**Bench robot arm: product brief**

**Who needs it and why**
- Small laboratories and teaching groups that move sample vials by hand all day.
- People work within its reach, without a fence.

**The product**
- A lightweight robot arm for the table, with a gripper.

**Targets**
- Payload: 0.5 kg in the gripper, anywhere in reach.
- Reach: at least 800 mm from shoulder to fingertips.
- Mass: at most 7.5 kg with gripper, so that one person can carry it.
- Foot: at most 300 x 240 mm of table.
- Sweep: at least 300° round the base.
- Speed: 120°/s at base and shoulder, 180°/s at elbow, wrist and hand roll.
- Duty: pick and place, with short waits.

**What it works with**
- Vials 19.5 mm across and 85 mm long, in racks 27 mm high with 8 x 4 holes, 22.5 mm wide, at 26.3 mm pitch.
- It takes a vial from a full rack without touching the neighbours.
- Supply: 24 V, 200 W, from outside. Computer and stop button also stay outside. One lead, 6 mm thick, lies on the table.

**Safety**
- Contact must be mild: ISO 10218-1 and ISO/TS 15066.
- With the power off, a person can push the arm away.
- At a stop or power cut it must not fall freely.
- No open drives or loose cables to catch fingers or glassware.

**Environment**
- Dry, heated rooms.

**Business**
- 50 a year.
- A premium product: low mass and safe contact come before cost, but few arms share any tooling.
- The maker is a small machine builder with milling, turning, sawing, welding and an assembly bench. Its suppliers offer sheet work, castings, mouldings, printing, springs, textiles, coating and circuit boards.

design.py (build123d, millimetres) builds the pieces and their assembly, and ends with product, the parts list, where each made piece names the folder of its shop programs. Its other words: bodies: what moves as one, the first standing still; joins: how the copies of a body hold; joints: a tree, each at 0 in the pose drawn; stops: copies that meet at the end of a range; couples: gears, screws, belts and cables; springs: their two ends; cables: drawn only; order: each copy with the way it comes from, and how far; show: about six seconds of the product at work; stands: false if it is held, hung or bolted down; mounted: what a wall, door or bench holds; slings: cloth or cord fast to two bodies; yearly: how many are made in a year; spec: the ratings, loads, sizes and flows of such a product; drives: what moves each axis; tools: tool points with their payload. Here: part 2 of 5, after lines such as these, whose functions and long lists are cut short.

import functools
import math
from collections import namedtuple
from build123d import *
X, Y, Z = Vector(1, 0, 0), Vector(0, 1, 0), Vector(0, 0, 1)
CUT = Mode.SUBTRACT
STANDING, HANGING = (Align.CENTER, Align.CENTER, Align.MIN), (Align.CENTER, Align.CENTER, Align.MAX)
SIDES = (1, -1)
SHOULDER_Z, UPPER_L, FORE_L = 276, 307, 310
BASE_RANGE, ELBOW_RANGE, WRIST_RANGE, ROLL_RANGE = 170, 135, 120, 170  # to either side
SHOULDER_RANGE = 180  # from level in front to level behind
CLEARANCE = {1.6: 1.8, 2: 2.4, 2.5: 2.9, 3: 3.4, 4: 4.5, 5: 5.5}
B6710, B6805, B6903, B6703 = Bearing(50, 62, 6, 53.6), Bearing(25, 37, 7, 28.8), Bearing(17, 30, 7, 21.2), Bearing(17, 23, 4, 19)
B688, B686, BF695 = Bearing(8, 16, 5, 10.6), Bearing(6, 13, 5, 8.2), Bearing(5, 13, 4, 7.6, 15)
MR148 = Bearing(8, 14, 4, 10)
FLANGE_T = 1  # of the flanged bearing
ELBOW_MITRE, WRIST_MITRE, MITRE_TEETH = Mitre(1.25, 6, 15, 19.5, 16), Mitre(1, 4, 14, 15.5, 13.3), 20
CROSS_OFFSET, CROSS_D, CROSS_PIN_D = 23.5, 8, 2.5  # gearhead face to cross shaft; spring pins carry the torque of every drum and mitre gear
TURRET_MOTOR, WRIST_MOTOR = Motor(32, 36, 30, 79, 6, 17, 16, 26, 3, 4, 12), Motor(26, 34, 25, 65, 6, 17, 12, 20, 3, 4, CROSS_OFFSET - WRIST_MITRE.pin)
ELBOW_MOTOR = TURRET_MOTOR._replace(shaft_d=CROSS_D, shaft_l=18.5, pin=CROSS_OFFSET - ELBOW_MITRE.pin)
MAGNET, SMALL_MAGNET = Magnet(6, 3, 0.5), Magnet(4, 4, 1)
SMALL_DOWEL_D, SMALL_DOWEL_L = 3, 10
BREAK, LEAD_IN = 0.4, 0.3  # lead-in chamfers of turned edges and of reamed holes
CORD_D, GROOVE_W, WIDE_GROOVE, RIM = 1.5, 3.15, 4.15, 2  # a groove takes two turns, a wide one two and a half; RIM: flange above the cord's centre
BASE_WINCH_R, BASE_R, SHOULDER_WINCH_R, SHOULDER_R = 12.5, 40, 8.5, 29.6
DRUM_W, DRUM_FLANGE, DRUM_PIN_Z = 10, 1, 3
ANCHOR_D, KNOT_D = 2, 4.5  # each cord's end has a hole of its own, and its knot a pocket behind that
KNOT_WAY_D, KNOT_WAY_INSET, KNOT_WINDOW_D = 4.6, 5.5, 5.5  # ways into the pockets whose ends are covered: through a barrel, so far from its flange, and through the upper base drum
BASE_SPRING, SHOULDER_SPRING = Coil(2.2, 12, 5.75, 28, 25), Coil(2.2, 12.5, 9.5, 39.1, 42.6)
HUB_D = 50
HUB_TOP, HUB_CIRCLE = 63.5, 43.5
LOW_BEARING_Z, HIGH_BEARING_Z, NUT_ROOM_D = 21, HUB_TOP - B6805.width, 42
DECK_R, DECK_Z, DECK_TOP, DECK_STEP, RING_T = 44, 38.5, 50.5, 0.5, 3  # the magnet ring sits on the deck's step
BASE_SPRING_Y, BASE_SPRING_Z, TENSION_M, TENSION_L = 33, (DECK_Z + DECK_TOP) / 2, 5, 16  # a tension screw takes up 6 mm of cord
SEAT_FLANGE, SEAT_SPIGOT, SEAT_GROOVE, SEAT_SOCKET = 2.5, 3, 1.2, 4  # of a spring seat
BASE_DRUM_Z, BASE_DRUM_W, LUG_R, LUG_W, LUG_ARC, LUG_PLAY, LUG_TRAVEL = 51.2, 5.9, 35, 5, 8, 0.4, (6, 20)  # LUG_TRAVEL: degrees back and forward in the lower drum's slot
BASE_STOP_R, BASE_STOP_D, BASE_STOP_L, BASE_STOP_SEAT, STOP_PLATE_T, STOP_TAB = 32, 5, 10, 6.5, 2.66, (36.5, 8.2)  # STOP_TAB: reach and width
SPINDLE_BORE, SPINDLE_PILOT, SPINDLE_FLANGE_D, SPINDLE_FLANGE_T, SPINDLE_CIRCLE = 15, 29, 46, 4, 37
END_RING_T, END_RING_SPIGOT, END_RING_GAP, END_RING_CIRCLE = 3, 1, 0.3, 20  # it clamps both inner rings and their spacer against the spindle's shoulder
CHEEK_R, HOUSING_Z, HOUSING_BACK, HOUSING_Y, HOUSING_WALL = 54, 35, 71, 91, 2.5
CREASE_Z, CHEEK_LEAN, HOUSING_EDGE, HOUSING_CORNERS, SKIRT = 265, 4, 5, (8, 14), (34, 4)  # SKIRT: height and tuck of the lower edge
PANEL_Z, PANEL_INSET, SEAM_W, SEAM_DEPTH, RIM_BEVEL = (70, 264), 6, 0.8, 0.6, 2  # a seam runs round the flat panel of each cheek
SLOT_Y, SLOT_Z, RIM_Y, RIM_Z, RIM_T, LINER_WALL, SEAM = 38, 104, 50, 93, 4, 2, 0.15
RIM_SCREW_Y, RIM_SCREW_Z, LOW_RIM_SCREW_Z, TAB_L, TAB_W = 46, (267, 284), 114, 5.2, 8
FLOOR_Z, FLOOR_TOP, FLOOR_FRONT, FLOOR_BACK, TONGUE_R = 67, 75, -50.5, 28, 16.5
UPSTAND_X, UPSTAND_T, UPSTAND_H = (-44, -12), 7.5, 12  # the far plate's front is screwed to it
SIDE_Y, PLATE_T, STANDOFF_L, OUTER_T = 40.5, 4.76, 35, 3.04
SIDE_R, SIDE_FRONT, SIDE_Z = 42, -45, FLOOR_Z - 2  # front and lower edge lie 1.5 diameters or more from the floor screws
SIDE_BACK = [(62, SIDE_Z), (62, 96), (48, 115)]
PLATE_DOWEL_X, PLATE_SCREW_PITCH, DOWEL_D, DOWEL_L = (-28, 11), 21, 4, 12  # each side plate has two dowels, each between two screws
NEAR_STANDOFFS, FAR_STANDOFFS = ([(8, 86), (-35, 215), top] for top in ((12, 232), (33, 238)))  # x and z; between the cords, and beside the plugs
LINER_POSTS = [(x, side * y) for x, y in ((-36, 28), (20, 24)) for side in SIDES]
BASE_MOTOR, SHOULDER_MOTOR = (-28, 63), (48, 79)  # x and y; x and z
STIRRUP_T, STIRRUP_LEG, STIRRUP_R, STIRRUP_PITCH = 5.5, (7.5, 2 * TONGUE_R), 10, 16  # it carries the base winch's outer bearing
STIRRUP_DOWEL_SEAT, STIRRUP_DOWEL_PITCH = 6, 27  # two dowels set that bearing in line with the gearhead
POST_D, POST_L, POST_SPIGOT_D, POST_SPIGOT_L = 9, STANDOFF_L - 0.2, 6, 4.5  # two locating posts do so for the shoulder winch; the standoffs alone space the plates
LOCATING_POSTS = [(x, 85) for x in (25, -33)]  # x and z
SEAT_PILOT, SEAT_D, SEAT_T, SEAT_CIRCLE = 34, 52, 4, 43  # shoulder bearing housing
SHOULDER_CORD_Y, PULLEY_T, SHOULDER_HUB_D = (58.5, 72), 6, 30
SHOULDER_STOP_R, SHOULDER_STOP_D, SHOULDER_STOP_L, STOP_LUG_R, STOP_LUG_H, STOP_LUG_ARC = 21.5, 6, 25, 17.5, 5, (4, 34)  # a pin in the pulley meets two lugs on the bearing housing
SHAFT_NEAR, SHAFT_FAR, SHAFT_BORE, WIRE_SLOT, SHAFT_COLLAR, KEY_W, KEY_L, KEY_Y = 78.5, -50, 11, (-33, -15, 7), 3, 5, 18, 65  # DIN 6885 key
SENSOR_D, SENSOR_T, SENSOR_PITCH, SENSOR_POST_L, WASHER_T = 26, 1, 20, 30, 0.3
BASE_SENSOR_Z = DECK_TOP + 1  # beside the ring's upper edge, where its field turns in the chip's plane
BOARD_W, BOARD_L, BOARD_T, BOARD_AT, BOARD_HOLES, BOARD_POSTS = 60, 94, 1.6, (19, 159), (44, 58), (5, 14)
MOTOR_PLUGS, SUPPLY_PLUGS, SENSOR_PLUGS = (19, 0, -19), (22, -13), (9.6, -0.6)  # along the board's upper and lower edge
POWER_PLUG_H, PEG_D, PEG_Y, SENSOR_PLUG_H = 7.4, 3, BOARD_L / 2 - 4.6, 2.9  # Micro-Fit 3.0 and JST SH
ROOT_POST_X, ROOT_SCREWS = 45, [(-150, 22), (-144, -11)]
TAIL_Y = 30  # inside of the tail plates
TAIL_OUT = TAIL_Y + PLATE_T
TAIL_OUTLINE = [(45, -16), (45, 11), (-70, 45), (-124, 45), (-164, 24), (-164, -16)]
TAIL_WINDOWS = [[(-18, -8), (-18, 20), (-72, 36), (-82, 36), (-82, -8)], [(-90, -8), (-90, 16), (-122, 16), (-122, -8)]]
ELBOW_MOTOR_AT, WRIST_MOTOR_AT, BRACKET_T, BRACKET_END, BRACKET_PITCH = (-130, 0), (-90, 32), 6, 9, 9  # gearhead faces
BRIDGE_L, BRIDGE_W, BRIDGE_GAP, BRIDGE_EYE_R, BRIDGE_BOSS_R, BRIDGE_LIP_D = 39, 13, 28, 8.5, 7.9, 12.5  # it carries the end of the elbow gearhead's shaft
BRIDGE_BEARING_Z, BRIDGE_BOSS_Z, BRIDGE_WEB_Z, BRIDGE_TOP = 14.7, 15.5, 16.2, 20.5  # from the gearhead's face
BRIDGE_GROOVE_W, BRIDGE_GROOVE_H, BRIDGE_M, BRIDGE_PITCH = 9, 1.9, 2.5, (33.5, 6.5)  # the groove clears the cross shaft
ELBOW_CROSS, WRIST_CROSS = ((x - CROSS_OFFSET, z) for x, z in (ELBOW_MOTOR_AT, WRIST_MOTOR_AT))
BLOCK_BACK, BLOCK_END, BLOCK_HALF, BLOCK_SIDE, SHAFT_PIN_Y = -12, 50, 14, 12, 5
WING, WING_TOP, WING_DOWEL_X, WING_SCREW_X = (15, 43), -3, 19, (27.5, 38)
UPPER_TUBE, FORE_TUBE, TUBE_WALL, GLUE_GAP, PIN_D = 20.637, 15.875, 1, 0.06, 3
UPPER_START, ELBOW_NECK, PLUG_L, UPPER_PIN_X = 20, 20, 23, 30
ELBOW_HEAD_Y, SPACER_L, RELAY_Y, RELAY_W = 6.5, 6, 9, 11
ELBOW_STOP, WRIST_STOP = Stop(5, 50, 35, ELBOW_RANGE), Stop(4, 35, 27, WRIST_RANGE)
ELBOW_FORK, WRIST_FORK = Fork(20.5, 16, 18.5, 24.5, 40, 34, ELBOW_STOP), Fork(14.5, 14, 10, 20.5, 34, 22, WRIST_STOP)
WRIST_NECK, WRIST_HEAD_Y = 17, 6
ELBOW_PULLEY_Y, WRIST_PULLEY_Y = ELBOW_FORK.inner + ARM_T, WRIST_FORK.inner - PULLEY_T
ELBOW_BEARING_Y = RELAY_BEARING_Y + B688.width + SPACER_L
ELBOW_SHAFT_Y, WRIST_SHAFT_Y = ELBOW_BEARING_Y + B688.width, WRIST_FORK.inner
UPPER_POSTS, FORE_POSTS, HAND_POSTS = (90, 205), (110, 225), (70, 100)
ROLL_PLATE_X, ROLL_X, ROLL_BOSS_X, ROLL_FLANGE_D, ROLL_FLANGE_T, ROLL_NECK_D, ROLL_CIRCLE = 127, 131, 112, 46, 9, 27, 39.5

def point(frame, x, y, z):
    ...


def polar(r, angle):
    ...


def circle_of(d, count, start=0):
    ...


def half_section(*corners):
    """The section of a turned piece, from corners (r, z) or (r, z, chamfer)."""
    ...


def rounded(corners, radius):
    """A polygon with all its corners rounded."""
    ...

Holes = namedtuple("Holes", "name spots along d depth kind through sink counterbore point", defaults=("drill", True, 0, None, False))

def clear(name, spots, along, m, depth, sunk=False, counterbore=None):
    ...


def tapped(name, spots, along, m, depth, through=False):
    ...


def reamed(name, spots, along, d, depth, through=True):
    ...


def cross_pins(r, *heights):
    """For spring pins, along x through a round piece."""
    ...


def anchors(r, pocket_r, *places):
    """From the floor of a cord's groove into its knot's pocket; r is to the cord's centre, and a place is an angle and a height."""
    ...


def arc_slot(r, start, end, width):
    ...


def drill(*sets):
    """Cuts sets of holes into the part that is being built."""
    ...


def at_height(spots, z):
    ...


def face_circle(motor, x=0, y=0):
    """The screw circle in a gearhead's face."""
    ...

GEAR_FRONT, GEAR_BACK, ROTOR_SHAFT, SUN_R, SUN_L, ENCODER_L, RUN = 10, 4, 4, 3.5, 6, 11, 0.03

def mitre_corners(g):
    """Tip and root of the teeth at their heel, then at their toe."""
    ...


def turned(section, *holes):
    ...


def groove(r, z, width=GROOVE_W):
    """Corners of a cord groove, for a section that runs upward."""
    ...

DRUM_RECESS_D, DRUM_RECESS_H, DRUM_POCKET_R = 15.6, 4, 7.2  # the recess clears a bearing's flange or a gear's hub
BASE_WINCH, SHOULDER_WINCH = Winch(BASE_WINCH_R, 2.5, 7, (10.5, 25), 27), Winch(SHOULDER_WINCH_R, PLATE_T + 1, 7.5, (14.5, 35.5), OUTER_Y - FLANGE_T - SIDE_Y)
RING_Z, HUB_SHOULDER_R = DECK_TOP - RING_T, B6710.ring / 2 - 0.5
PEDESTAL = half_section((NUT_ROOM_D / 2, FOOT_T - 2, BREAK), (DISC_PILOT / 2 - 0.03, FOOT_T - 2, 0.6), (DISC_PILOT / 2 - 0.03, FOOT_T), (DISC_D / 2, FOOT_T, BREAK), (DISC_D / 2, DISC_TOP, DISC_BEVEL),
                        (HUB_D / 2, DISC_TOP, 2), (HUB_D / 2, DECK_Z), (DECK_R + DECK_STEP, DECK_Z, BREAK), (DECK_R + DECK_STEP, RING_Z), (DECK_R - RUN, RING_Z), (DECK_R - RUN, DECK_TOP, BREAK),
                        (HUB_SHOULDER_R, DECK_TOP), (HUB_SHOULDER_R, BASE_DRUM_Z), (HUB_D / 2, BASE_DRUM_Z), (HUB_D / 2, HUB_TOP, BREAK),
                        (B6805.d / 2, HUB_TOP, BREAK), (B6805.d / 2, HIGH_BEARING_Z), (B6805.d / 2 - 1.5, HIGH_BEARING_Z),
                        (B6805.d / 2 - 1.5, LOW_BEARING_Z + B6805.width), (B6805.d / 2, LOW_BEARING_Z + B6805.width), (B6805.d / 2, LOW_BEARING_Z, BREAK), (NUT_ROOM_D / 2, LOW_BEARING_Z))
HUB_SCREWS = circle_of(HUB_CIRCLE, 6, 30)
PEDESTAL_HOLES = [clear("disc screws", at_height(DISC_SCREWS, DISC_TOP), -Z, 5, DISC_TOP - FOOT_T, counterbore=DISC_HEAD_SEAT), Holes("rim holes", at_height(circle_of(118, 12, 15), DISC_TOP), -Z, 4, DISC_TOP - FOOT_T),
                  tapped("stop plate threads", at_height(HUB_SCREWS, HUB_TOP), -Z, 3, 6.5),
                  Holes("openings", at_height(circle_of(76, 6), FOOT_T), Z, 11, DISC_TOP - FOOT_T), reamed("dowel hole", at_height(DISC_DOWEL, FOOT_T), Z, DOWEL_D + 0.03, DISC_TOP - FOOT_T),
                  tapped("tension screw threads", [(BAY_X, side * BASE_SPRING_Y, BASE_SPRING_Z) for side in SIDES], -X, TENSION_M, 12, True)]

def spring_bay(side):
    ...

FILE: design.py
def make_pedestal():
    with BuildPart() as pedestal:
        revolve(PEDESTAL, Axis.Z)
        for side in SIDES:
            extrude(Pos(0, 0, DECK_Z) * spring_bay(side), DECK_TOP - DECK_Z, dir=Z, mode=CUT)
        drill(*PEDESTAL_HOLES)
    return pedestal.part


# Each base cord is knotted to a drum of its own, which floats on a bearing round the hub. The drum's lug bears on a spring in the deck,
# so the spring is in line with the cord, keeps it taut, and no cord slides. side: of the lug
BaseDrum = namedtuple("BaseDrum", "z side anchor")
UPPER_DRUM, LOWER_DRUM = BaseDrum(BASE_DRUM_Z + 2 * B6710.width - BASE_DRUM_W, 1, 150), BaseDrum(BASE_DRUM_Z, -1, 100)
BASE_CORD_Z = [d.z + BASE_DRUM_W / 2 for d in (UPPER_DRUM, LOWER_DRUM)]
LUG_ANGLE = math.degrees(math.asin(BASE_SPRING_Y / LUG_R))
LUG_SLOT = arc_slot(LUG_R, LUG_ANGLE - LUG_ARC - LUG_TRAVEL[1], LUG_ANGLE + LUG_TRAVEL[0], LUG_W + 2 * LUG_PLAY)


def base_drum_section(d, skirt=False):
    """skirt: with the ring from which the lug is milled."""
    bore, top = B6710.d / 2 + 0.015, d.z + BASE_DRUM_W
    inner, outer = LUG_R - LUG_W / 2 - LUG_PLAY, LUG_R + LUG_W / 2 + LUG_PLAY
    return half_section((bore, d.z, LEAD_IN), *[(inner, d.z), (inner, DECK_Z), (outer, DECK_Z), (outer, d.z)] * skirt, (BASE_R + RIM, d.z, 0.2), *groove(BASE_R, d.z + BASE_DRUM_W / 2), (BASE_R + RIM, top, 0.2), (bore, top, LEAD_IN))


def lug(d):
    return arc_slot(LUG_R, d.side * (LUG_ANGLE - LUG_ARC), d.side * LUG_ANGLE, LUG_W)


def base_drum_holes(d):
    """Both knots go in from above, with the turret's back turned over them: the lower drum's through a window in the upper."""
    window = [Holes("knot window", [(*polar(LUG_R, LOWER_DRUM.anchor), d.z)], Z, KNOT_WINDOW_D, BASE_DRUM_W)] * (d is UPPER_DRUM)
    return [Holes("knot pocket", [(*polar(LUG_R, d.anchor), d.z)], Z, KNOT_D, BASE_DRUM_W), *window, *anchors(BASE_R, LUG_R, (d.anchor, d.z + BASE_DRUM_W / 2))]


def base_drum(d):
    with BuildPart() as drum:
        revolve(base_drum_section(d), Axis.Z)
        extrude(Pos(0, 0, DECK_Z) * lug(d), d.z - DECK_Z, dir=Z)
        if d is LOWER_DRUM:
            extrude(Pos(0, 0, d.z) * LUG_SLOT, BASE_DRUM_W, dir=Z, mode=CUT)
        drill(*base_drum_holes(d))
    return drum.part


def make_base_drum():
    return base_drum(UPPER_DRUM)


def make_lower_base_drum():
    return base_drum(LOWER_DRUM)


# A seat grips the spring's end coil, which bears at z = 0. Its groove straddles a lug, or its socket takes a tension screw.
SPRING_SEAT_R, SEAT_GROOVE_W = BASE_SPRING.outer / 2 - BASE_SPRING.wire + 0.02, LUG_W + 0.3
SPRING_SEAT = half_section((0, -SEAT_FLANGE), (BASE_SPRING.outer / 2, -SEAT_FLANGE, 0.8), (BASE_SPRING.outer / 2, 0), (SPRING_SEAT_R, 0), (SPRING_SEAT_R, SEAT_SPIGOT, BREAK), (0, SEAT_SPIGOT))
SCREW_SOCKET = Holes("screw socket", [(0, 0, -SEAT_FLANGE)], Z, TENSION_M + 0.1, SEAT_SOCKET, through=False)


@functools.cache
def make_spring_seat():
    with BuildPart() as seat:
        revolve(SPRING_SEAT, Axis.Z)
        with Locations((0, 0, -SEAT_FLANGE)):
            Box(SEAT_GROOVE_W, 2 * BASE_SPRING.outer, SEAT_GROOVE, align=STANDING, mode=CUT)
        drill(SCREW_SOCKET)
    return seat.part


STOP_PLATE_HOLES = [clear("hub screws", at_height(HUB_SCREWS, STOP_PLATE_T), -Z, 3, STOP_PLATE_T, sunk=True)]
STOP_SEAT_PLAY = 0.15  # a stop's hollow seat is so much wider than its pin's radius


def stop_seat(r, pin_d, angle, side):
    """The hollow in which a pin ends that comes along its circle to this angle, from larger angles (1) or smaller ones (-1)."""
    return Pos(*polar(r, angle + side * math.degrees(STOP_SEAT_PLAY / r))) * Circle(pin_d / 2 + STOP_SEAT_PLAY, mode=Mode.PRIVATE)


def stop_plate_outline():
    """It keeps the bearings on the hub, and the floor's pin meets either side of its tab."""
    reach, width = STOP_TAB
    with BuildSketch() as outline:
        Circle(HUB_SHOULDER_R)
        with Locations((reach / 2, 0)):
            RectangleRounded(reach, width, 1)
        fillet([v for v in outline.vertices() if abs(abs(v.Y) - width / 2) < 0.01 and v.X < HUB_SHOULDER_R], 2)
        Circle(B6805.d / 2 - 1.5, mode=CUT)
        for side in SIDES:
            add(stop_seat(BASE_STOP_R, BASE_STOP_D, side * (180 - BASE_RANGE), side), mode=CUT)
    return outline.sketch


def make_stop_plate():
    with BuildPart() as plate:
        extrude(stop_plate_outline(), STOP_PLATE_T, dir=Z)
        drill(*STOP_PLATE_HOLES)
    return plate.part


SPINDLE_END, SPINDLE_TOP = LOW_BEARING_Z + END_RING_SPIGOT + END_RING_GAP, FLOOR_TOP + SPINDLE_FLANGE_T
SPINDLE = half_section((SPINDLE_BORE / 2, SPINDLE_END, LEAD_IN), (B6805.bore / 2, SPINDLE_END, BREAK), (B6805.bore / 2, HUB_TOP), (SPINDLE_PILOT / 2 - 0.02, HUB_TOP, BREAK), (SPINDLE_PILOT / 2 - 0.02, FLOOR_TOP),
                       (SPINDLE_FLANGE_D / 2, FLOOR_TOP, BREAK), (SPINDLE_FLANGE_D / 2, SPINDLE_TOP, BREAK), (SPINDLE_BORE / 2, SPINDLE_TOP, 2))
SPINDLE_SCREWS, END_RING_SCREWS = circle_of(SPINDLE_CIRCLE, 4, 45), circle_of(END_RING_CIRCLE, 4)
SPINDLE_HOLES = [clear("flange screws", at_height(SPINDLE_SCREWS, SPINDLE_TOP), -Z, 4, SPINDLE_FLANGE_T), tapped("end ring threads", at_height(END_RING_SCREWS, SPINDLE_END), Z, 3, 7)]


def make_spindle():
    return turned(SPINDLE, *SPINDLE_HOLES)


END_RING_BORE = SPINDLE_BORE - 2
END_RING = half_section((END_RING_BORE / 2, -END_RING_T, 0.6), (B6805.ring / 2, -END_RING_T, BREAK), (B6805.ring / 2, 0), (B6805.bore / 2 - 0.03, 0), (B6805.bore / 2 - 0.03, END_RING_SPIGOT, LEAD_IN),
                        (END_RING_BORE / 2, END_RING_SPIGOT, 0.6))
END_RING_HOLES = [clear("screws", at_height(END_RING_SCREWS, -END_RING_T), Z, 3, END_RING_T + END_RING_SPIGOT)]


def make_end_ring():
    return turned(END_RING, *END_RING_HOLES)


LEAD_BUSH_BORE, LEAD_BUSH_END, LEAD_BUSH_FLANGE = 10.6, -5, (14.4, 1.2)  # it keeps the twisting lead off the end ring and its screws


def make_lead_bush():
    bore, seat, flange, top = LEAD_BUSH_BORE / 2, END_RING_BORE / 2 - 0.1, LEAD_BUSH_FLANGE[0] / 2, END_RING_SPIGOT + LEAD_BUSH_FLANGE[1]
    return turned(half_section((bore, LEAD_BUSH_END, BREAK), (seat, LEAD_BUSH_END, LEAD_IN), (seat, END_RING_SPIGOT), (flange, END_RING_SPIGOT), (flange, top), (bore, top, 0.8)))


# ================================================================ turret
FLOOR_T, FLOOR_MIDDLE, UPSTAND_TOP = FLOOR_TOP - FLOOR_Z, (FLOOR_Z + FLOOR_TOP) / 2, FLOOR_TOP + UPSTAND_H
STIRRUP_SCREWS, STIRRUP_DOWELS = ([(FLOOR_FRONT + STIRRUP_LEG[0] / 2, BASE_MOTOR[1] + side * pitch / 2) for side in SIDES] for pitch in (STIRRUP_PITCH, STIRRUP_DOWEL_PITCH))


def plate_dowels(near):
    """x and z; the far plate's front one is in the upstand."""
    return list(zip(PLATE_DOWEL_X, (FLOOR_MIDDLE if near else FLOOR_TOP + UPSTAND_H / 2, FLOOR_MIDDLE)))


def plate_screws(near):
    return [(x + side * PLATE_SCREW_PITCH / 2, z) for x, z in plate_dowels(near) for side in SIDES]


def plate_fixings(near):
    face, inward = (-SIDE_Y, Y) if near else (SIDE_Y, -Y)
    return [holes for k, (x, z) in enumerate(plate_dowels(near)) for through in [z > FLOOR_TOP] for holes in (
        reamed("side plate dowel", [(x, face, z)], inward, DOWEL_D - 0.02, UPSTAND_T if through else DOWEL_L - PLATE_T, through),
        tapped("side plate threads", [(u, face, z) for u, _ in plate_screws(near)[2 * k:2 * k + 2]], inward, 4, UPSTAND_T if through else 9, through))]


FLOOR_HOLES = [tapped("spindle threads", at_height(SPINDLE_SCREWS, FLOOR_Z), Z, 4, FLOOR_T, True), tapped("liner threads", at_height(LINER_POSTS, FLOOR_TOP), -Z, 3, FLOOR_T, True),
               reamed("gearhead pilot", [(*BASE_MOTOR, FLOOR_TOP)], -Z, TURRET_MOTOR.pilot, FLOOR_T),
               clear("gearhead screws", at_height(face_circle(TURRET_MOTOR, *BASE_MOTOR), FLOOR_Z), Z, 3, FLOOR_T, counterbore=(6, 3.2)),
               reamed("stop pin", [(-BASE_STOP_R, 0, FLOOR_Z)], Z, BASE_STOP_D - 0.02, BASE_STOP_SEAT, False), clear("stirrup screws", at_height(STIRRUP_SCREWS, FLOOR_TOP), -Z, 4, FLOOR_T),
               reamed("stirrup dowels", at_height(STIRRUP_DOWELS, FLOOR_TOP), -Z, SMALL_DOWEL_D + 0.03, FLOOR_T), *plate_fixings(True), *plate_fixings(False)]
UPSTAND = Pos(sum(UPSTAND_X) / 2, SIDE_Y - UPSTAND_T / 2) * Rectangle(UPSTAND_X[1] - UPSTAND_X[0], UPSTAND_T)
SPINDLE_SEAT = Holes("spindle seat", [(0, 0, FLOOR_TOP)], -Z, SPINDLE_PILOT, FLOOR_T, sink=SPINDLE_PILOT + 2 * LEAD_IN)


def floor_outline():
    x, y = BASE_MOTOR
    with BuildSketch() as outline:
        with BuildLine():
            Polyline((x, y + TONGUE_R), (FLOOR_FRONT, y + TONGUE_R), (FLOOR_FRONT, -SIDE_Y), (FLOOR_BACK, -SIDE_Y), (FLOOR_BACK, SIDE_Y), (x + TONGUE_R, SIDE_Y), (x + TONGUE_R, y))
            RadiusArc((x + TONGUE_R, y), (x, y + TONGUE_R), -TONGUE_R)
        make_face()
        fillet(outline.vertices().sort_by_distance((x + TONGUE_R, SIDE_Y))[0], 4.2)
    return outline.sketch


def make_floor():
    with BuildPart() as floor:
        extrude(Pos(0, 0, FLOOR_Z) * floor_outline(), FLOOR_T, dir=Z)
        extrude(Pos(0, 0, FLOOR_TOP) * UPSTAND, UPSTAND_H, dir=Z)
        drill(SPINDLE_SEAT, *FLOOR_HOLES)
    return floor.part


STIRRUP_TOP = FLOOR_TOP - BASE_WINCH.shoulder - FLANGE_T
STIRRUP_HOLES = [tapped("floor threads", at_height(STIRRUP_SCREWS, FLOOR_Z), -Z, 4, 10), reamed("bearing seat", [(*BASE_MOTOR, STIRRUP_TOP)], -Z, BF695.d, BF695.width - FLANGE_T + 0.5, False),
                 reamed("dowel holes", at_height(STIRRUP_DOWELS, FLOOR_Z), -Z, SMALL_DOWEL_D - 0.02, STIRRUP_DOWEL_SEAT, False)]


def stirrup_plans():
    """Of the leg, and of the leg with its arm."""
    leg = Pos(FLOOR_FRONT + STIRRUP_LEG[0] / 2, BASE_MOTOR[1]) * Rectangle(*STIRRUP_LEG, mode=Mode.PRIVATE)
    (x, y), back, half = BASE_MOTOR, FLOOR_FRONT + STIRRUP_LEG[0], STIRRUP_LEG[1] / 2
    ends = [(x + u, y + v) for u, v in (polar(STIRRUP_R, side * 78) for side in SIDES)]
    with BuildSketch() as plan:
        with BuildLine():
            Polyline(ends[0], (back, y + half), (FLOOR_FRONT, y + half), (FLOOR_FRONT, y - half), (back, y - half), ends[1])
            ThreePointArc(ends[1], (x + STIRRUP_R, y), ends[0])
        make_face()
    return leg, plan.sketch


def make_stirrup():
    leg, plan = stirrup_plans()
    with BuildPart() as stirrup:
        extrude(Pos(0, 0, STIRRUP_TOP) * leg, FLOOR_Z - STIRRUP_TOP, dir=Z)
        extrude(Pos(0, 0, STIRRUP_TOP) * plan, STIRRUP_T, dir=-Z)
        drill(*STIRRUP_HOLES)
    return stirrup.part


# The turret's plates are drawn flat: x as in the turret, y upward, z toward the near cheek.
SEAT_SCREWS = circle_of(SEAT_CIRCLE, 4, 45)
BOARD_SPOTS = [(u * BOARD_HOLES[0] / 2, v * BOARD_HOLES[1] / 2) for u in SIDES for v in SIDES]
SIDE_WINDOWS = [[(-28, 97), (-6, 86), (10, 94), (23, 94), (23, 120), (-28, 120)], [(-30, 137), (32, 137), (32, 181), (-30, 181)], [(-26, 195), (32, 195), (32, 222), (8, 222), (-4, 240), (-26, 240)]]


def side_plate_holes(near):
    outside, inside, inward = (PLATE_T, 0, -Z) if near else (0, PLATE_T, Z)
    return [clear("floor screws", at_height(plate_screws(near), outside), inward, 4, PLATE_T),
            tapped("bearing housing threads", [(x, SHOULDER_Z + y, outside) for x, y in SEAT_SCREWS], inward, 3, PLATE_T, True),
            tapped("standoff threads", at_height(NEAR_STANDOFFS if near else FAR_STANDOFFS, outside), inward, 4, PLATE_T, True),
            *([clear("gearhead screws", at_height(face_circle(TURRET_MOTOR, *SHOULDER_MOTOR), outside), inward, 3, PLATE_T), reamed("gearhead pilot", [(*SHOULDER_MOTOR, inside)], -inward, TURRET_MOTOR.pilot, PLATE_T),
               reamed("locating posts", at_height(LOCATING_POSTS, inside), -inward, POST_SPIGOT_D - 0.02, PLATE_T)] if near else
              [tapped("board threads", [(BOARD_AT[0] + x, BOARD_AT[1] + y, outside) for x, y in BOARD_SPOTS], inward, 3, PLATE_T, True)]),
            reamed("dowel holes", at_height(plate_dowels(near), inside), -inward, DOWEL_D + 0.03, PLATE_T)]


def housing_seat(near):
    return Holes("bearing housing seat", [(0, SHOULDER_Z, PLATE_T * near)], -Z if near else Z, SEAT_PILOT, PLATE_T, sink=SEAT_PILOT + 2 * LEAD_IN)


def side_plate_outline(near):
    """The far plate is notched for the floor's tongue and for the shoulder motor."""
    notch, motor = BASE_MOTOR[0] + TONGUE_R + 5, (SHOULDER_MOTOR[0] - TURRET_MOTOR.gear_d / 2 - 1, SHOULDER_MOTOR[1] + TURRET_MOTOR.gear_d / 2 + 1)
    lower = [(SIDE_FRONT, SIDE_Z), *SIDE_BACK] if near else [(SIDE_FRONT, FLOOR_TOP), (notch, FLOOR_TOP), (notch, SIDE_Z), (motor[0], SIDE_Z), motor, (SIDE_BACK[-1][0], motor[1])]
    with BuildSketch() as outline:
        with BuildLine():
            Polyline((-SIDE_R, SHOULDER_Z), *lower, (SIDE_R, SHOULDER_Z))
            ThreePointArc((SIDE_R, SHOULDER_Z), (0, SHOULDER_Z + SIDE_R), (-SIDE_R, SHOULDER_Z))
        make_face()
        for window in SIDE_WINDOWS:
            add(rounded(window, 4), mode=CUT)
    return outline.sketch


def side_plate(near):
    with BuildPart() as plate:
        extrude(side_plate_outline(near), PLATE_T, dir=Z)
        drill(housing_seat(near), *side_plate_holes(near))
    return plate.part


def make_near_side_plate():
    return side_plate(True)


def make_far_side_plate():
    return side_plate(False)


OUTER_OUTLINE = [(-42, 44), (44, 44), (58, 68), (58, 88), (42, 205), (42, 282), (22, 300), (-22, 300), (-42, 282)]
OUTER_WINDOWS = [[(-30, 100), (32, 100), (32, 160), (-30, 138)], [(-30, 154), (32, 176), (32, 204), (-30, 204)], [(-30, 228), (2, 228), (2, 256), (-30, 256)]]
OUTER_TIE_HOLES = [(x, y) for y in (72, 215) for x in (-22, -9, 4, 17)]  # for cable ties
SENSOR_SPOTS = [(side * SENSOR_PITCH / 2, 0) for side in SIDES]
OUTER_HOLES = [reamed("drum bearing seat", [(*SHOULDER_MOTOR, 0)], Z, BF695.d, OUTER_T), tapped("shoulder sensor threads", [(x, SHOULDER_Z, OUTER_T) for x, _ in SENSOR_SPOTS], -Z, 2, OUTER_T, True),
               clear("base sensor screws", [(x, BASE_SENSOR_Z, OUTER_T) for x, _ in SENSOR_SPOTS], -Z, 2, OUTER_T), reamed("locating posts", at_height(LOCATING_POSTS, 0), Z, POST_SPIGOT_D + 0.03, OUTER_T)]


def outer_plate_outline():
    with BuildSketch() as outline:
        add(rounded(OUTER_OUTLINE, 8))
        for window in OUTER_WINDOWS:
            add(rounded(window, 7), mode=CUT)
        with Locations(*NEAR_STANDOFFS, FAR_STANDOFFS[-1], *OUTER_TIE_HOLES):
            Circle(CLEARANCE[4] / 2, mode=CUT)
        with Locations((0, SHOULDER_Z)):
            Circle(14 / 2, mode=CUT)
    return outline.sketch


@functools.cache
def make_outer_plate():
    with BuildPart() as plate:
        extrude(outer_plate_outline(), OUTER_T, dir=Z)
        drill(*OUTER_HOLES)
    return plate.part


# Both ends of a post are alike: one is pressed into the near side plate, and the outer plate slides onto the other.
LOCATING_POST = half_section((0, -POST_SPIGOT_L), (POST_SPIGOT_D / 2, -POST_SPIGOT_L, BREAK), (POST_SPIGOT_D / 2, 0), (POST_D / 2, 0, 0.2), (POST_D / 2, POST_L, 0.2), (POST_SPIGOT_D / 2, POST_L),
                             (POST_SPIGOT_D / 2, POST_L + POST_SPIGOT_L, BREAK), (0, POST_L + POST_SPIGOT_L))


@functools.cache
def make_locating_post():
    return turned(LOCATING_POST)


SEAT_FACE = PLATE_T + SEAT_T
SEAT_HOLES = [clear("flange screws", at_height(SEAT_SCREWS, SEAT_FACE), -Z, 3, SEAT_T, sunk=True)]


def seat_section(collar=False):
    """collar: with the ring from which the stop lugs are milled."""
    top = [(SEAT_D / 2, SEAT_FACE + STOP_LUG_H), (STOP_LUG_R, SEAT_FACE + STOP_LUG_H), (STOP_LUG_R, SEAT_FACE)] if collar else [(SEAT_D / 2, SEAT_FACE)]
    return half_section((B6903.d / 2, 0, BREAK), (SEAT_PILOT / 2 - 0.02, 0, BREAK), (SEAT_PILOT / 2 - 0.02, PLATE_T), (SEAT_D / 2, PLATE_T, 0.3), *top,
                        (B6903.d / 2 - 1.5, SEAT_FACE, 0.3), (B6903.d / 2 - 1.5, B6903.width), (B6903.d / 2, B6903.width))


def stop_lugs():
    """The stop pin lies opposite the arm, and swings through the lower half."""
    lugs = []
    for end, side in ((0, 1), (SHOULDER_RANGE, -1)):
        with BuildSketch() as one:
            with BuildLine():
                first, last = (end + side * angle for angle in STOP_LUG_ARC)
                for r in (STOP_LUG_R, SEAT_D / 2):
                    ThreePointArc(polar(r, first), polar(r, (first + last) / 2), polar(r, last))
                for angle in (first, last):
                    Line(polar(STOP_LUG_R, angle), polar(SEAT_D / 2, angle))
            make_face()
            add(stop_seat(SHOULDER_STOP_R, SHOULDER_STOP_D, end, -side), mode=CUT)
        lugs.append(one.sketch)
    return lugs


@functools.cache
def make_bearing_housing():
    with BuildPart() as housing:
        revolve(seat_section(), Axis.Z)
        for plan in stop_lugs():
            extrude(Pos(0, 0, SEAT_FACE) * plan, STOP_LUG_H, dir=Z)
        drill(*SEAT_HOLES)
    return housing.part


# The shoulder's turned pieces are drawn with z as the distance from the turret's middle.
COLLAR_START = SIDE_Y + B6903.width

PULLEY_START, PULLEY_END, PULLEY_MIDDLE = COLLAR_START + SHAFT_COLLAR, SHOULDER_CORD_Y[1] + PULLEY_T / 2, sum(SHOULDER_CORD_Y) / 2
SHOULDER_PULLEY = half_section((B6903.bore / 2, PULLEY_START, BREAK), (B6903.ring / 2 + 2, PULLEY_START, 0.2), (B6903.ring / 2 + 2, SHOULDER_CORD_Y[0] - PULLEY_T / 2), (SHOULDER_R + RIM, SHOULDER_CORD_Y[0] - PULLEY_T / 2, 0.3),
                               *groove(SHOULDER_R, SHOULDER_CORD_Y[0]), (SHOULDER_R + RIM, SHOULDER_CORD_Y[0] + PULLEY_T / 2), (SHOULDER_HUB_D / 2, SHOULDER_CORD_Y[0] + PULLEY_T / 2),
                               (SHOULDER_HUB_D / 2, PULLEY_END - PULLEY_T), (SHOULDER_R + RIM, PULLEY_END - PULLEY_T), *groove(SHOULDER_R, SHOULDER_CORD_Y[1]), (SHOULDER_R + RIM, PULLEY_END, 0.3),
                               (B6903.bore / 2, PULLEY_END, BREAK))
KEY_SEAT, KEYWAY_TOP = B6903.bore / 2 - 3, B6903.bore / 2 + 2.3  # DIN 6885
PULLEY_SPAN = PULLEY_END - SHOULDER_CORD_Y[0] + PULLEY_T / 2
SHOULDER_PULLEY_HOLES = [Holes("lightening holes", at_height(circle_of(2 * SHOULDER_STOP_R, 6, -120)[:5], PULLEY_END), -Z, 11, PULLEY_SPAN),
                         reamed("stop pin", [(-SHOULDER_STOP_R, 0, PULLEY_END)], -Z, SHOULDER_STOP_D - 0.02, PULLEY_SPAN),
                         tapped("set screw", [(SHOULDER_HUB_D / 2, 0, PULLEY_MIDDLE)], -X, 4, SHOULDER_HUB_D / 2 - KEYWAY_TOP, True),
                         *anchors(SHOULDER_R, SHOULDER_STOP_R, *((side * 120, z) for side in SIDES for z in SHOULDER_CORD_Y))]


def make_shoulder_pulley():
    with BuildPart() as pulley:
        revolve(SHOULDER_PULLEY, Axis.Z)
        with Locations((0, 0, PULLEY_START)):
            Box(KEYWAY_TOP, KEY_W, PULLEY_END - PULLEY_START, align=(Align.MIN, Align.CENTER, Align.MIN), mode=CUT)
        drill(*SHOULDER_PULLEY_HOLES)
    return pulley.part


def make_drive_board():
    with BuildPart() as board:
        with BuildSketch():
            RectangleRounded(BOARD_W, BOARD_L, 2)
            with Locations(*BOARD_SPOTS):
                Circle(3.2 / 2, mode=CUT)
            with Locations(*((x, PEG_Y) for x in MOTOR_PLUGS), *((x, -PEG_Y) for x in SUPPLY_PLUGS)):
                Circle(PEG_D / 2, mode=CUT)
        extrude(amount=BOARD_T)
    return board.part


def make_sensor_board():
    with BuildPart() as board:
        with BuildSketch():
            Circle(SENSOR_D / 2)
            with Locations(*SENSOR_SPOTS):
                Circle(2.4 / 2, mode=CUT)
        extrude(amount=SENSOR_T)
    return board.part


# ---------------------------------------------------------------- housing and slot liner
def back_x(z):
    return CHEEK_R + (HOUSING_BACK - CHEEK_R) * max(SHOULDER_Z - z, 0) / (SHOULDER_Z - HOUSING_Z)


def housing_profile(inset):
    """The housing seen from the side, so far inside its skin."""
    r, low = CHEEK_R - inset, HOUSING_Z + inset
    with BuildSketch(Plane.XZ) as profile:
        with BuildLine():
            slope = math.degrees(math.atan2(HOUSING_BACK - CHEEK_R, SHOULDER_Z - HOUSING_Z))
            x, z = polar(r, slope)
            Polyline((-r, SHOULDER_Z), (-r, low), (x + (SHOULDER_Z + z - low) * math.tan(math.radians(slope)), low), (x, SHOULDER_Z + z))
            ThreePointArc((x, SHOULDER_Z + z), (0, SHOULDER_Z + r), (-r, SHOULDER_Z))
        make_face()
        for k, radius in enumerate(HOUSING_CORNERS):
            fillet(profile.vertices().group_by(Axis.Y)[0].sort_by(Axis.X)[-k], radius - inset)
    return profile.sketch


def cheek(inset):
    """The far half of the housing as a solid: its side leans in above the crease and tucks in at the bottom."""
    y, top = HOUSING_Y - inset, SHOULDER_Z + CHEEK_R + 1
    with BuildPart() as solid:
        extrude(housing_profile(inset), HOUSING_Y + 1, dir=Y)
        with BuildSketch(Plane.YZ):
            with BuildLine():
                Polyline((y, HOUSING_Z + SKIRT[0]), (y, CREASE_Z), (y - CHEEK_LEAN, top), (0, top), (0, HOUSING_Z - 1), (y - SKIRT[1], HOUSING_Z - 1))
                TangentArc((y, HOUSING_Z + SKIRT[0]), (y - SKIRT[1], HOUSING_Z - 1), tangent=(0, -1))
            make_face()
        extrude(amount=2 * HOUSING_BACK, both=True, mode=Mode.INTERSECT)
        side = [f for f in solid.faces() if f.normal_at().Y > 0.7]
        rim = [e for f in side for e in f.edges() if sum(e.is_same(other) for g in side for other in g.edges()) == 1]
        fillet(rim, HOUSING_EDGE - inset)
    return solid.part


def slot(half_width, bottom, radius):
    """The slot between the cheeks, seen from the front."""
    return Plane.YZ * rounded([(-half_width, bottom), (half_width, bottom), (half_width, 2 * SHOULDER_Z), (-half_width, 2 * SHOULDER_Z)], radius)


def rim_screws(heights, side):
    """The small screws in the liner's rim, front and back."""
    front = [(-math.sqrt(CHEEK_R**2 - max(z - SHOULDER_Z, 0) ** 2), side * RIM_SCREW_Y, z) for z in heights if z != LOW_RIM_SCREW_Z]
    back = [(back_x(z) if z < SHOULDER_Z else math.sqrt(CHEEK_R**2 - (z - SHOULDER_Z) ** 2), side * RIM_SCREW_Y, z) for z in heights]
    return [Holes("rim screws", [Vector(spot) - along for spot in spots], along, 2.4, RIM_T + 2, counterbore=(4.6, 3)) for spots, along in ((front, X), (back, -X))]


def panel_seam():
    with BuildSketch(Plane.XZ.offset(-HOUSING_Y)) as seam:
        for inset, mode in ((0, Mode.ADD), (SEAM_W, CUT)):
            low, high, edge = PANEL_Z[0] + inset, PANEL_Z[1] - inset, PANEL_INSET + inset
            add(rounded([(edge - CHEEK_R, low), (back_x(low) - edge, low), (back_x(high) - edge, high), (edge - CHEEK_R, high)], 2 - inset), mode=mode)
    return seam.sketch


@functools.cache
def make_far_housing():
    holes = rim_screws((*RIM_SCREW_Z, LOW_RIM_SCREW_Z), 1)
    with BuildPart() as tabs:
        for group in holes:
            with Locations(*(Vector(spot) + group.along * ((RIM_T + TAB_L) / 2 + 1.5) + Y for spot in group.spots)):
                Box(RIM_T + TAB_L - 1, TAB_W + 2, TAB_W)
        with BuildPart(mode=CUT):
            extrude(slot(RIM_Y + SEAM, RIM_Z - SEAM, 5), 2 * HOUSING_BACK, both=True)
            extrude(housing_profile(RIM_T), HOUSING_Y, dir=Y, mode=CUT)
    with BuildPart() as housing:
        add(cheek(0))
        add(cheek(HOUSING_WALL), mode=CUT)
        extrude(panel_seam(), SEAM_DEPTH, dir=-Y, mode=CUT)
        extrude(slot(RIM_Y + SEAM, RIM_Z - SEAM, 5), 2 * HOUSING_BACK, both=True, mode=CUT)
        Cylinder(HUB_D / 2 + 1, HOUSING_Z + HOUSING_WALL + 1, align=STANDING, mode=CUT)
        split(bisect_by=Plane.ZX.offset(SEAM))
        add(tabs.part)
        drill(*(group._replace(d=1.8, depth=RIM_T + TAB_L + 2, counterbore=None) for group in holes))
    return housing.part


def make_near_housing():
    with BuildPart() as housing:
        add(mirror(make_far_housing(), Plane.XZ, mode=Mode.PRIVATE))
    return housing.part


LINER_HOLE_D = 25  # round the shoulder spacers
LINER_SCREWS = clear("liner screws", at_height(LINER_POSTS, SLOT_Z), -Z, 3, SLOT_Z - FLOOR_TOP, sunk=True)


@functools.cache
def lining():
    """The whole lining of the slot, before it is parted at the shoulder axis."""
    with BuildPart() as liner:
        extrude(housing_profile(0), HOUSING_Y, both=True)
        extrude(slot(RIM_Y, RIM_Z, 5), 2 * HOUSING_BACK, both=True, mode=Mode.INTERSECT)
        extrude(slot(SLOT_Y, SLOT_Z, 3), 2 * HOUSING_BACK, both=True, mode=CUT)
        skin = housing_profile(0).wire()
        chamfer([e for e in liner.edges() if abs((e @ 0.5).Y) < SLOT_Y + 0.01 and (e @ 0.5).Z > SLOT_Z - 0.01 and skin.distance_to(((e @ 0.5).X, 0, (e @ 0.5).Z)) < 0.01], RIM_BEVEL)
        with BuildPart(mode=CUT):
            extrude(housing_profile(RIM_T), HOUSING_Y, both=True)
            extrude(slot(SLOT_Y + LINER_WALL, SLOT_Z - LINER_WALL, 5), 2 * HOUSING_BACK, both=True, mode=CUT)
        drill(Holes("shaft hole", [(0, -HOUSING_Y, SHOULDER_Z)], Y, LINER_HOLE_D, 2 * HOUSING_Y))
    return liner.part


def make_slot_liner():
    with BuildPart() as liner:
        add(lining())
        split(bisect_by=Plane.XY.offset(SHOULDER_Z - SEAM), keep=Keep.BOTTOM)
        with Locations(*at_height(LINER_POSTS, FLOOR_TOP)):
            Cylinder(4.5, SLOT_Z - 1 - FLOOR_TOP, align=STANDING)
        extrude(housing_profile(-1) - housing_profile(SEAM_DEPTH), SEAM_W / 2, both=True, mode=CUT)
        drill(LINER_SCREWS, *(group for side in SIDES for group in rim_screws((RIM_SCREW_Z[0], LOW_RIM_SCREW_Z), side)))
    return liner.part


@functools.cache
def make_liner_cap():
    with BuildPart() as cap:
        add(lining())
        split(bisect_by=Plane.XY.offset(SHOULDER_Z + SEAM))
        split(bisect_by=Plane.ZX)
        drill(*rim_screws(RIM_SCREW_Z[1:], 1))
    return cap.part


# ================================================================ upper arm
SHAFT_R = B6903.bore / 2


def magnet_seat(m, end):
    """Corners of the recess in which a shaft's end centres its magnet."""
    return [(m.d / 2 + 0.05, end), (m.d / 2 + 0.05, end - m.seat), (0, end - m.seat)]


def shaft_collar(bearing, start, length):
    """Corners of the collar on which a shaft stops; it bears on the inner ring only."""
    return [(bearing.bore / 2, start), (bearing.ring / 2, start, 0.15), (bearing.ring / 2, start + length, 0.15), (bearing.bore / 2, start + length)]


SHOULDER_SHAFT = half_section((SHAFT_BORE / 2, SHAFT_FAR, 1), (SHAFT_R, SHAFT_FAR, 0.6), *shaft_collar(B6903, COLLAR_START, SHAFT_COLLAR), (SHAFT_R, SHAFT_NEAR, 0.6), *magnet_seat(MAGNET, SHAFT_NEAR),
                              (0, WIRE_SLOT[1]), (SHAFT_BORE / 2, WIRE_SLOT[1]))
SHAFT_PIN_D = 5
SHOULDER_SHAFT_HOLES = [reamed("hub pin", [(0, SHAFT_R, SHAFT_PIN_Y)], -Y, SHAFT_PIN_D, 2 * SHAFT_R)]


def make_shoulder_shaft():
    with BuildPart() as shaft:
        revolve(SHOULDER_SHAFT, Axis.Z)
        with BuildSketch(Plane.YZ.offset(KEY_SEAT)):
            with Locations((0, KEY_Y)):
                SlotOverall(KEY_L, KEY_W, rotation=90)
        extrude(amount=KEY_W, mode=CUT)
        with BuildSketch(Plane.YZ):
            with Locations((0, (WIRE_SLOT[0] + WIRE_SLOT[1]) / 2)):
                SlotOverall(WIRE_SLOT[1] - WIRE_SLOT[0], WIRE_SLOT[2], rotation=90)
        extrude(amount=SHAFT_R, both=True, mode=CUT)
        drill(*SHOULDER_SHAFT_HOLES)
    return shaft.part


def spacer_section(bearing, length):
    bore, outer = bearing.bore / 2 + 0.05, bearing.ring / 2
    return half_section((bore, 0, 0.2), (outer, 0, 0.15), (outer, length, 0.15), (bore, length, 0.2))


SHOULDER_SPACER, ELBOW_SPACER, WRIST_SPACER = spacer_section(B6903, SIDE_Y - TAIL_OUT), spacer_section(B688, SPACER_L), spacer_section(B686, WRIST_PULLEY_Y - WRIST_HEAD_Y)
BASE_SPACER = spacer_section(B6805, HIGH_BEARING_Z - LOW_BEARING_Z - B6805.width)


def make_base_spacer():
    return turned(BASE_SPACER)


def make_shoulder_spacer():
    return turned(SHOULDER_SPACER)


def make_elbow_spacer():
    return turned(ELBOW_SPACER)


def make_wrist_spacer():
    return turned(WRIST_SPACER)


WING_MIDDLE = (WING_TOP - BLOCK_HALF) / 2
BRACKET_SCREWS = [(x - BRACKET_T / 2, z + side * BRACKET_PITCH / 2) for x, z in (ELBOW_MOTOR_AT, WRIST_MOTOR_AT) for side in SIDES]
WING_SCREWS = [(x, WING_MIDDLE) for x in WING_SCREW_X]


def tail_plate_holes(near):
    """The tail plates are drawn flat: x along the arm, y to its outer side, z toward the far cheek."""
    outside, inside, inward = (0, PLATE_T, Z) if near else (PLATE_T, 0, -Z)
    return [clear("bracket screws", at_height(BRACKET_SCREWS, outside), inward, 3, PLATE_T, sunk=True), clear("beam block screws", at_height(WING_SCREWS, outside), inward, 4, PLATE_T, sunk=True),
            reamed("shoulder shaft hole", [(0, 0, 0)], Z, B6903.bore + 0.03, PLATE_T), reamed("cross shaft bearing seats", at_height([ELBOW_CROSS, WRIST_CROSS], inside), -inward, BF695.d, PLATE_T),
            reamed("dowel hole", [(WING_DOWEL_X, WING_MIDDLE, inside)], -inward, DOWEL_D + 0.03, PLATE_T),
            tapped("root cover threads", at_height(ROOT_SCREWS, outside), inward, 2, PLATE_T, True)]


def tail_plate_outline():
    with BuildSketch() as outline:
        add(rounded(TAIL_OUTLINE, 5))
        for window in TAIL_WINDOWS:
            add(rounded(window, 4), mode=CUT)
    return outline.sketch


def tail_plate(near):
    with BuildPart() as plate:
        extrude(tail_plate_outline(), PLATE_T, dir=Z)
        drill(*tail_plate_holes(near))
    return plate.part


def make_near_tail_plate():
    return tail_plate(True)


def make_far_tail_plate():
    return tail_plate(False)


BRIDGE_SCREWS = [(u * BRIDGE_PITCH[0] / 2, v * BRIDGE_PITCH[1] / 2) for u in SIDES for v in SIDES]


def bracket_holes(motor):
    return [reamed("gearhead pilot", [(0, 0, 0)], Z, motor.pilot, BRACKET_T), clear("gearhead screws", at_height(face_circle(motor), BRACKET_T), -Z, motor.screw, BRACKET_T),
            *[tapped("bridge threads", at_height(BRIDGE_SCREWS, BRACKET_T), -Z, BRIDGE_M, BRACKET_T, True)] * (motor is ELBOW_MOTOR),
            *(tapped("tail plate threads", [(u * BRACKET_PITCH / 2, side * TAIL_Y, BRACKET_T / 2) for u in SIDES], -Y * side, 3, 6.5) for side in SIDES)]


def bracket_outline(motor):
    with BuildSketch() as outline:
        Rectangle(2 * BRACKET_END, 2 * TAIL_Y)
        Circle(motor.gear_d / 2 + 0.5)
        if motor is ELBOW_MOTOR:
            Rectangle(BRIDGE_L, BRIDGE_W)
        fillet([v for v in outline.vertices() if abs(v.Y) < TAIL_Y - 1 and BRACKET_END - 0.01 < abs(v.X) < motor.gear_d / 2], 4.2)
    return outline.sketch


def bracket(motor):
    with BuildPart() as piece:
        extrude(bracket_outline(motor), BRACKET_T, dir=Z)
        drill(*bracket_holes(motor))
    return piece.part


def make_elbow_bracket():
    return bracket(ELBOW_MOTOR)


def make_wrist_bracket():
    return bracket(WRIST_MOTOR)


# The bridge stands on the elbow bracket, astride the gearhead's mitre gear, so that the gear runs between bearings. At the drive's peak its bearing takes 325 N
# of the teeth's 397 N, and the gearhead the rest and 99 N of thrust. The shaft centres the bridge before its screws are tightened.
BRIDGE_SEAT_Z = BRIDGE_BEARING_Z + MR148.width
BRIDGE_HOLES = [clear("bracket screws", at_height(BRIDGE_SCREWS, BRACKET_T), Z, BRIDGE_M, BRIDGE_TOP - BRACKET_T), Holes("bore of the lip", [(0, 0, BRIDGE_BOSS_Z)], Z, BRIDGE_LIP_D, BRIDGE_TOP - BRIDGE_BOSS_Z)]
BRIDGE_SEAT = Holes("bearing seat", [(0, 0, BRIDGE_BOSS_Z)], Z, MR148.d + RUN, BRIDGE_SEAT_Z - BRIDGE_BOSS_Z, through=False, sink=MR148.d + RUN + 2 * LEAD_IN)  # the bearing is bonded in


def bridge_outline():
    with BuildSketch() as outline:
        Rectangle(BRIDGE_L, BRIDGE_W)
        Circle(BRIDGE_EYE_R)
        fillet([v for v in outline.vertices() if 1 < abs(v.X) < BRIDGE_EYE_R], 4.2)
    return outline.sketch


def make_gear_bridge():
    with BuildPart() as bridge:
        extrude(Pos(0, 0, BRACKET_T) * bridge_outline(), BRIDGE_TOP - BRACKET_T, dir=Z)
        Box(BRIDGE_GAP, BRIDGE_L, BRIDGE_WEB_Z, align=STANDING, mode=CUT)
        with Locations((0, 0, BRIDGE_WEB_Z)):
            Cylinder(BRIDGE_BOSS_R, BRIDGE_WEB_Z - BRIDGE_BOSS_Z, align=HANGING)
        with Locations((0, 0, BRIDGE_TOP)):
            Box(BRIDGE_GROOVE_W, BRIDGE_L, BRIDGE_GROOVE_H, align=HANGING, mode=CUT)
        drill(BRIDGE_SEAT, *BRIDGE_HOLES)
    return bridge.part


# Both winches have the same drums, and so the same seats; the elbow's peak torque sets their size, and gives under 340 MPa beside the gear's pin hole.
CROSS_SHOULDER, CROSS_BODY_R, CROSS_SEAT_R = TAIL_Y - FLANGE_T, 4.5, CROSS_D / 2 - 0.01
CROSS_END = CROSS_SHOULDER + BF695.width


def drum_seat(g):
    """Where a drum lies on its cross shaft. The elbow's butt on the gear's hub; the wrist's are turned round and cover it, to keep their cords apart."""
    return Pos(0, 0, g.back) if g is ELBOW_MITRE else Pos(0, 0, g.back + DRUM_W - DRUM_RECESS_H) * Rot(180, 0, 0)


def cross_section(g):
    """The gear stops on one end of the thick body, and the far drum on the other."""
    journal, seat, toe = BF695.bore / 2, CROSS_SEAT_R, mitre_corners(g)[-1][1]
    return half_section((0, -CROSS_END), (journal, -CROSS_END, LEAD_IN), (journal, -CROSS_SHOULDER), (seat, -CROSS_SHOULDER, 0.6), (seat, -g.back), (CROSS_BODY_R, -g.back, 0.1), (CROSS_BODY_R, toe, 0.1), (seat, toe),
                        (seat, CROSS_SHOULDER, 0.6), (journal, CROSS_SHOULDER), (journal, CROSS_END, LEAD_IN), (0, CROSS_END))


def cross_holes(g):
    return cross_pins(CROSS_D / 2, g.pin, *(side * point(drum_seat(g), 0, 0, DRUM_PIN_Z).Z for side in SIDES))


def make_elbow_cross_shaft():
    return turned(cross_section(ELBOW_MITRE), cross_holes(ELBOW_MITRE))


def make_wrist_cross_shaft():
    return turned(cross_section(WRIST_MITRE), cross_holes(WRIST_MITRE))


GEAR_BUSH_START, GEAR_BUSH_R, GEAR_BUSH_END = 8, 5, WRIST_MITRE.back + 1  # it seats the wrist's first mitre gear on the gearhead's thinner shaft; from the gear's apex
GEAR_BUSH = half_section((WRIST_MOTOR.shaft_d / 2, GEAR_BUSH_START, LEAD_IN), (CROSS_SEAT_R, GEAR_BUSH_START, LEAD_IN), (CROSS_SEAT_R, WRIST_MITRE.back), (GEAR_BUSH_R, WRIST_MITRE.back),
                         (GEAR_BUSH_R, GEAR_BUSH_END, 0.2), (WRIST_MOTOR.shaft_d / 2, GEAR_BUSH_END, LEAD_IN))
GEAR_BUSH_HOLES = cross_pins(CROSS_D / 2, WRIST_MITRE.pin)


def make_gear_bush():
    return turned(GEAR_BUSH, GEAR_BUSH_HOLES)


BLOCK_HOLES = [reamed("shaft pin", [(0, SHAFT_PIN_Y, -BLOCK_HALF)], Z, SHAFT_PIN_D - 0.02, 2 * BLOCK_HALF), reamed("beam pin", [(UPPER_PIN_X, 0, BLOCK_HALF)], -Z, PIN_D - 0.02, 2 * BLOCK_HALF),
               clear("root cover screw", [(ROOT_POST_X, 0, BLOCK_HALF)], -Z, 3, 2 * BLOCK_HALF), reamed("shoulder shaft bore", [(0, BLOCK_SIDE, 0)], -Y, B6903.bore + 0.03, 2 * BLOCK_SIDE),
               *(tapped("tail plate threads", [(x, side * TAIL_Y, z) for x, z in WING_SCREWS], -Y * side, 4, 9) for side in SIDES),
               *(reamed("tail plate dowel", [(WING_DOWEL_X, side * TAIL_Y, WING_MIDDLE)], -Y * side, DOWEL_D - 0.02, DOWEL_L - PLATE_T, False) for side in SIDES)]
BLOCK_SOCKET = Holes("beam socket", [(BLOCK_END, 0, 0)], -X, UPPER_TUBE + 2 * GLUE_GAP, BLOCK_END - UPPER_START, through=False, sink=UPPER_TUBE + 1.2)


def block_core():
    with BuildSketch() as core:
        with Locations(((BLOCK_BACK + BLOCK_END) / 2, 0)):
            Rectangle(BLOCK_END - BLOCK_BACK, 2 * BLOCK_SIDE)
    return core.sketch


def block_plan():
    """The core with the wings that reach the tail plates."""
    with BuildSketch() as plan:
        add(block_core())
        with Locations((sum(WING) / 2, 0)):
            Rectangle(WING[1] - WING[0], 2 * TAIL_Y)
        fillet([v for v in plan.vertices() if abs(v.Y) < TAIL_Y and WING[0] - 1 < v.X < WING[1] + 1], 6)
    return plan.sketch


def make_beam_block():
    with BuildPart() as block:
        extrude(block_core(), BLOCK_HALF, both=True)
        extrude(Pos(0, 0, -BLOCK_HALF) * block_plan(), BLOCK_HALF + WING_TOP, dir=Z)
        drill(BLOCK_SOCKET, *BLOCK_HOLES)
    return block.part


# A beam: its tube, its ends, its pins (x, diameter, direction), and where and which way the guards' screws pass.
Beam = namedtuple("Beam", "d start end pins screws along")
SOCKET_PIN, ROLL_PIN_X = 14, ROLL_BOSS_X + 7  # SOCKET_PIN: from a yoke's face
UPPER_BEAM = Beam(UPPER_TUBE, UPPER_START, UPPER_L - ELBOW_NECK, ((UPPER_PIN_X, PIN_D, Z), (UPPER_L - ELBOW_STOP.r, ELBOW_STOP.d, Y)), (ROOT_POST_X, *UPPER_POSTS), Z)
FORE_BEAM = Beam(FORE_TUBE, ELBOW_FORK.yoke + 1, FORE_L - WRIST_NECK, ((ELBOW_FORK.yoke + SOCKET_PIN, PIN_D, Y), (FORE_L - WRIST_STOP.r, WRIST_STOP.d, Y)), FORE_POSTS, Y)
HAND_BEAM = Beam(FORE_TUBE, WRIST_FORK.yoke + 1, ROLL_X - 1, ((WRIST_FORK.yoke + SOCKET_PIN, PIN_D, Y), (ROLL_PIN_X, PIN_D, Y)), HAND_POSTS, Y)


def beam_holes(b):
    return [*(reamed("pin hole", [X * x + along * (b.d / 2)], -along, d, b.d) for x, d, along in b.pins), clear("guard screws", [X * x + b.along * (b.d / 2) for x in b.screws], -b.along, 3, b.d)]


def beam(b):
    with BuildPart() as tube:
        with BuildSketch(Plane.YZ.offset(b.start)):
            Circle(b.d / 2)
            Circle(b.d / 2 - TUBE_WALL, mode=CUT)
        extrude(amount=b.end - b.start)
        drill(*beam_holes(b))
    return tube.part


def make_upper_beam():
    return beam(UPPER_BEAM)


def make_forearm_beam():
    return beam(FORE_BEAM)


def make_hand_beam():
    return beam(HAND_BEAM)


BUSH_D, BUSH_FLANGE_D, BUSH_FLANGE_T, BUSH_L = 13.5, 15.4, 1, 6
CONDUIT_BORE, CONDUIT_D, CONDUIT_Z, CONDUIT_SEAT, CONDUIT_PLAY = 3, 4, 3.8, 5, 0.4  # it leads the gripper's cable past the screws and pins that cross the hand beam
CONDUIT_START = HAND_BEAM.start + BUSH_L - CONDUIT_SEAT
CONDUIT_L = HAND_BEAM.end - HAND_BEAM.start - 2 * (BUSH_L - CONDUIT_SEAT) - 0.5


@functools.cache
def make_cable_bush():
    """Holds the conduit in an end of the hand beam; z = 0 is the tube's end."""
    return turned(half_section((0, -BUSH_FLANGE_T), (BUSH_FLANGE_D / 2, -BUSH_FLANGE_T), (BUSH_FLANGE_D / 2, 0), (BUSH_D / 2, 0), (BUSH_D / 2, BUSH_L, BREAK), (0, BUSH_L)),
                  Holes("cable way", [(CONDUIT_Z, 0, -BUSH_FLANGE_T)], Z, CONDUIT_BORE + CONDUIT_PLAY, BUSH_FLANGE_T + BUSH_L, sink=CONDUIT_D + CONDUIT_PLAY),
                  Holes("conduit's seat", [(CONDUIT_Z, 0, BUSH_L)], -Z, CONDUIT_D + CONDUIT_PLAY, CONDUIT_SEAT))


# A head plugs the end of a beam and carries the joint's shaft and its stop pin along its x axis.
Head = namedtuple("Head", "d neck half shaft screw stop")
ELBOW_HEAD, WRIST_HEAD = Head(UPPER_TUBE, ELBOW_NECK, ELBOW_HEAD_Y, B688.bore, 4, ELBOW_STOP), Head(FORE_TUBE, WRIST_NECK, WRIST_HEAD_Y, B686.bore, 3, WRIST_STOP)
COLLAR = 1.5  # of a head, left round behind its flats


def head_hollow(h):
    return round(h.d / 2) - 3.5


def head_section(h):
    r, plug, end, hollow = h.d / 2, h.d / 2 - TUBE_WALL - GLUE_GAP, -h.neck - PLUG_L, head_hollow(h)
    return half_section((0, -h.neck - 2), (hollow, -h.neck - 2), (hollow, end), (plug, end, 0.6), (plug, -h.neck), (r, -h.neck), (r, r, 0.55 * r), (0, r))


def head_holes(h):
    return [reamed("shaft hole", [(h.half, 0, 0)], -X, h.shaft, 2 * h.half), tapped("set screw", [(0, 0, h.d / 2)], -Z, h.screw, (h.d - h.shaft) / 2 + 1, True),
            reamed("stop pin", [(h.d / 2 - TUBE_WALL - GLUE_GAP, 0, -h.stop.r)], -X, h.stop.d - 0.02, h.d - 2 * TUBE_WALL)]


def head(h):
    with BuildPart() as piece:
        revolve(head_section(h), Axis.Z)
        with Locations(*((side * (h.half + h.d / 2), 0, COLLAR - h.neck) for side in SIDES)):
            Box(h.d, h.d, h.neck + h.d, align=STANDING, mode=CUT)
        drill(*head_holes(h))
    return piece.part


def make_elbow_head():
    return head(ELBOW_HEAD)


def make_wrist_head():
    return head(WRIST_HEAD)


def pin_section(bearing, far, collar, near, magnet):
    """A joint's shaft; its collar takes the place of a spacer."""
    r = bearing.bore / 2
    return half_section((0, -far), (r, -far, BREAK), *shaft_collar(bearing, *collar), (r, near, LEAD_IN), *magnet_seat(magnet, near))


ELBOW_SHAFT = pin_section(B688, ELBOW_SHAFT_Y, (ELBOW_BEARING_Y - SPACER_L, SPACER_L), ELBOW_SHAFT_Y + MAGNET.seat, MAGNET)
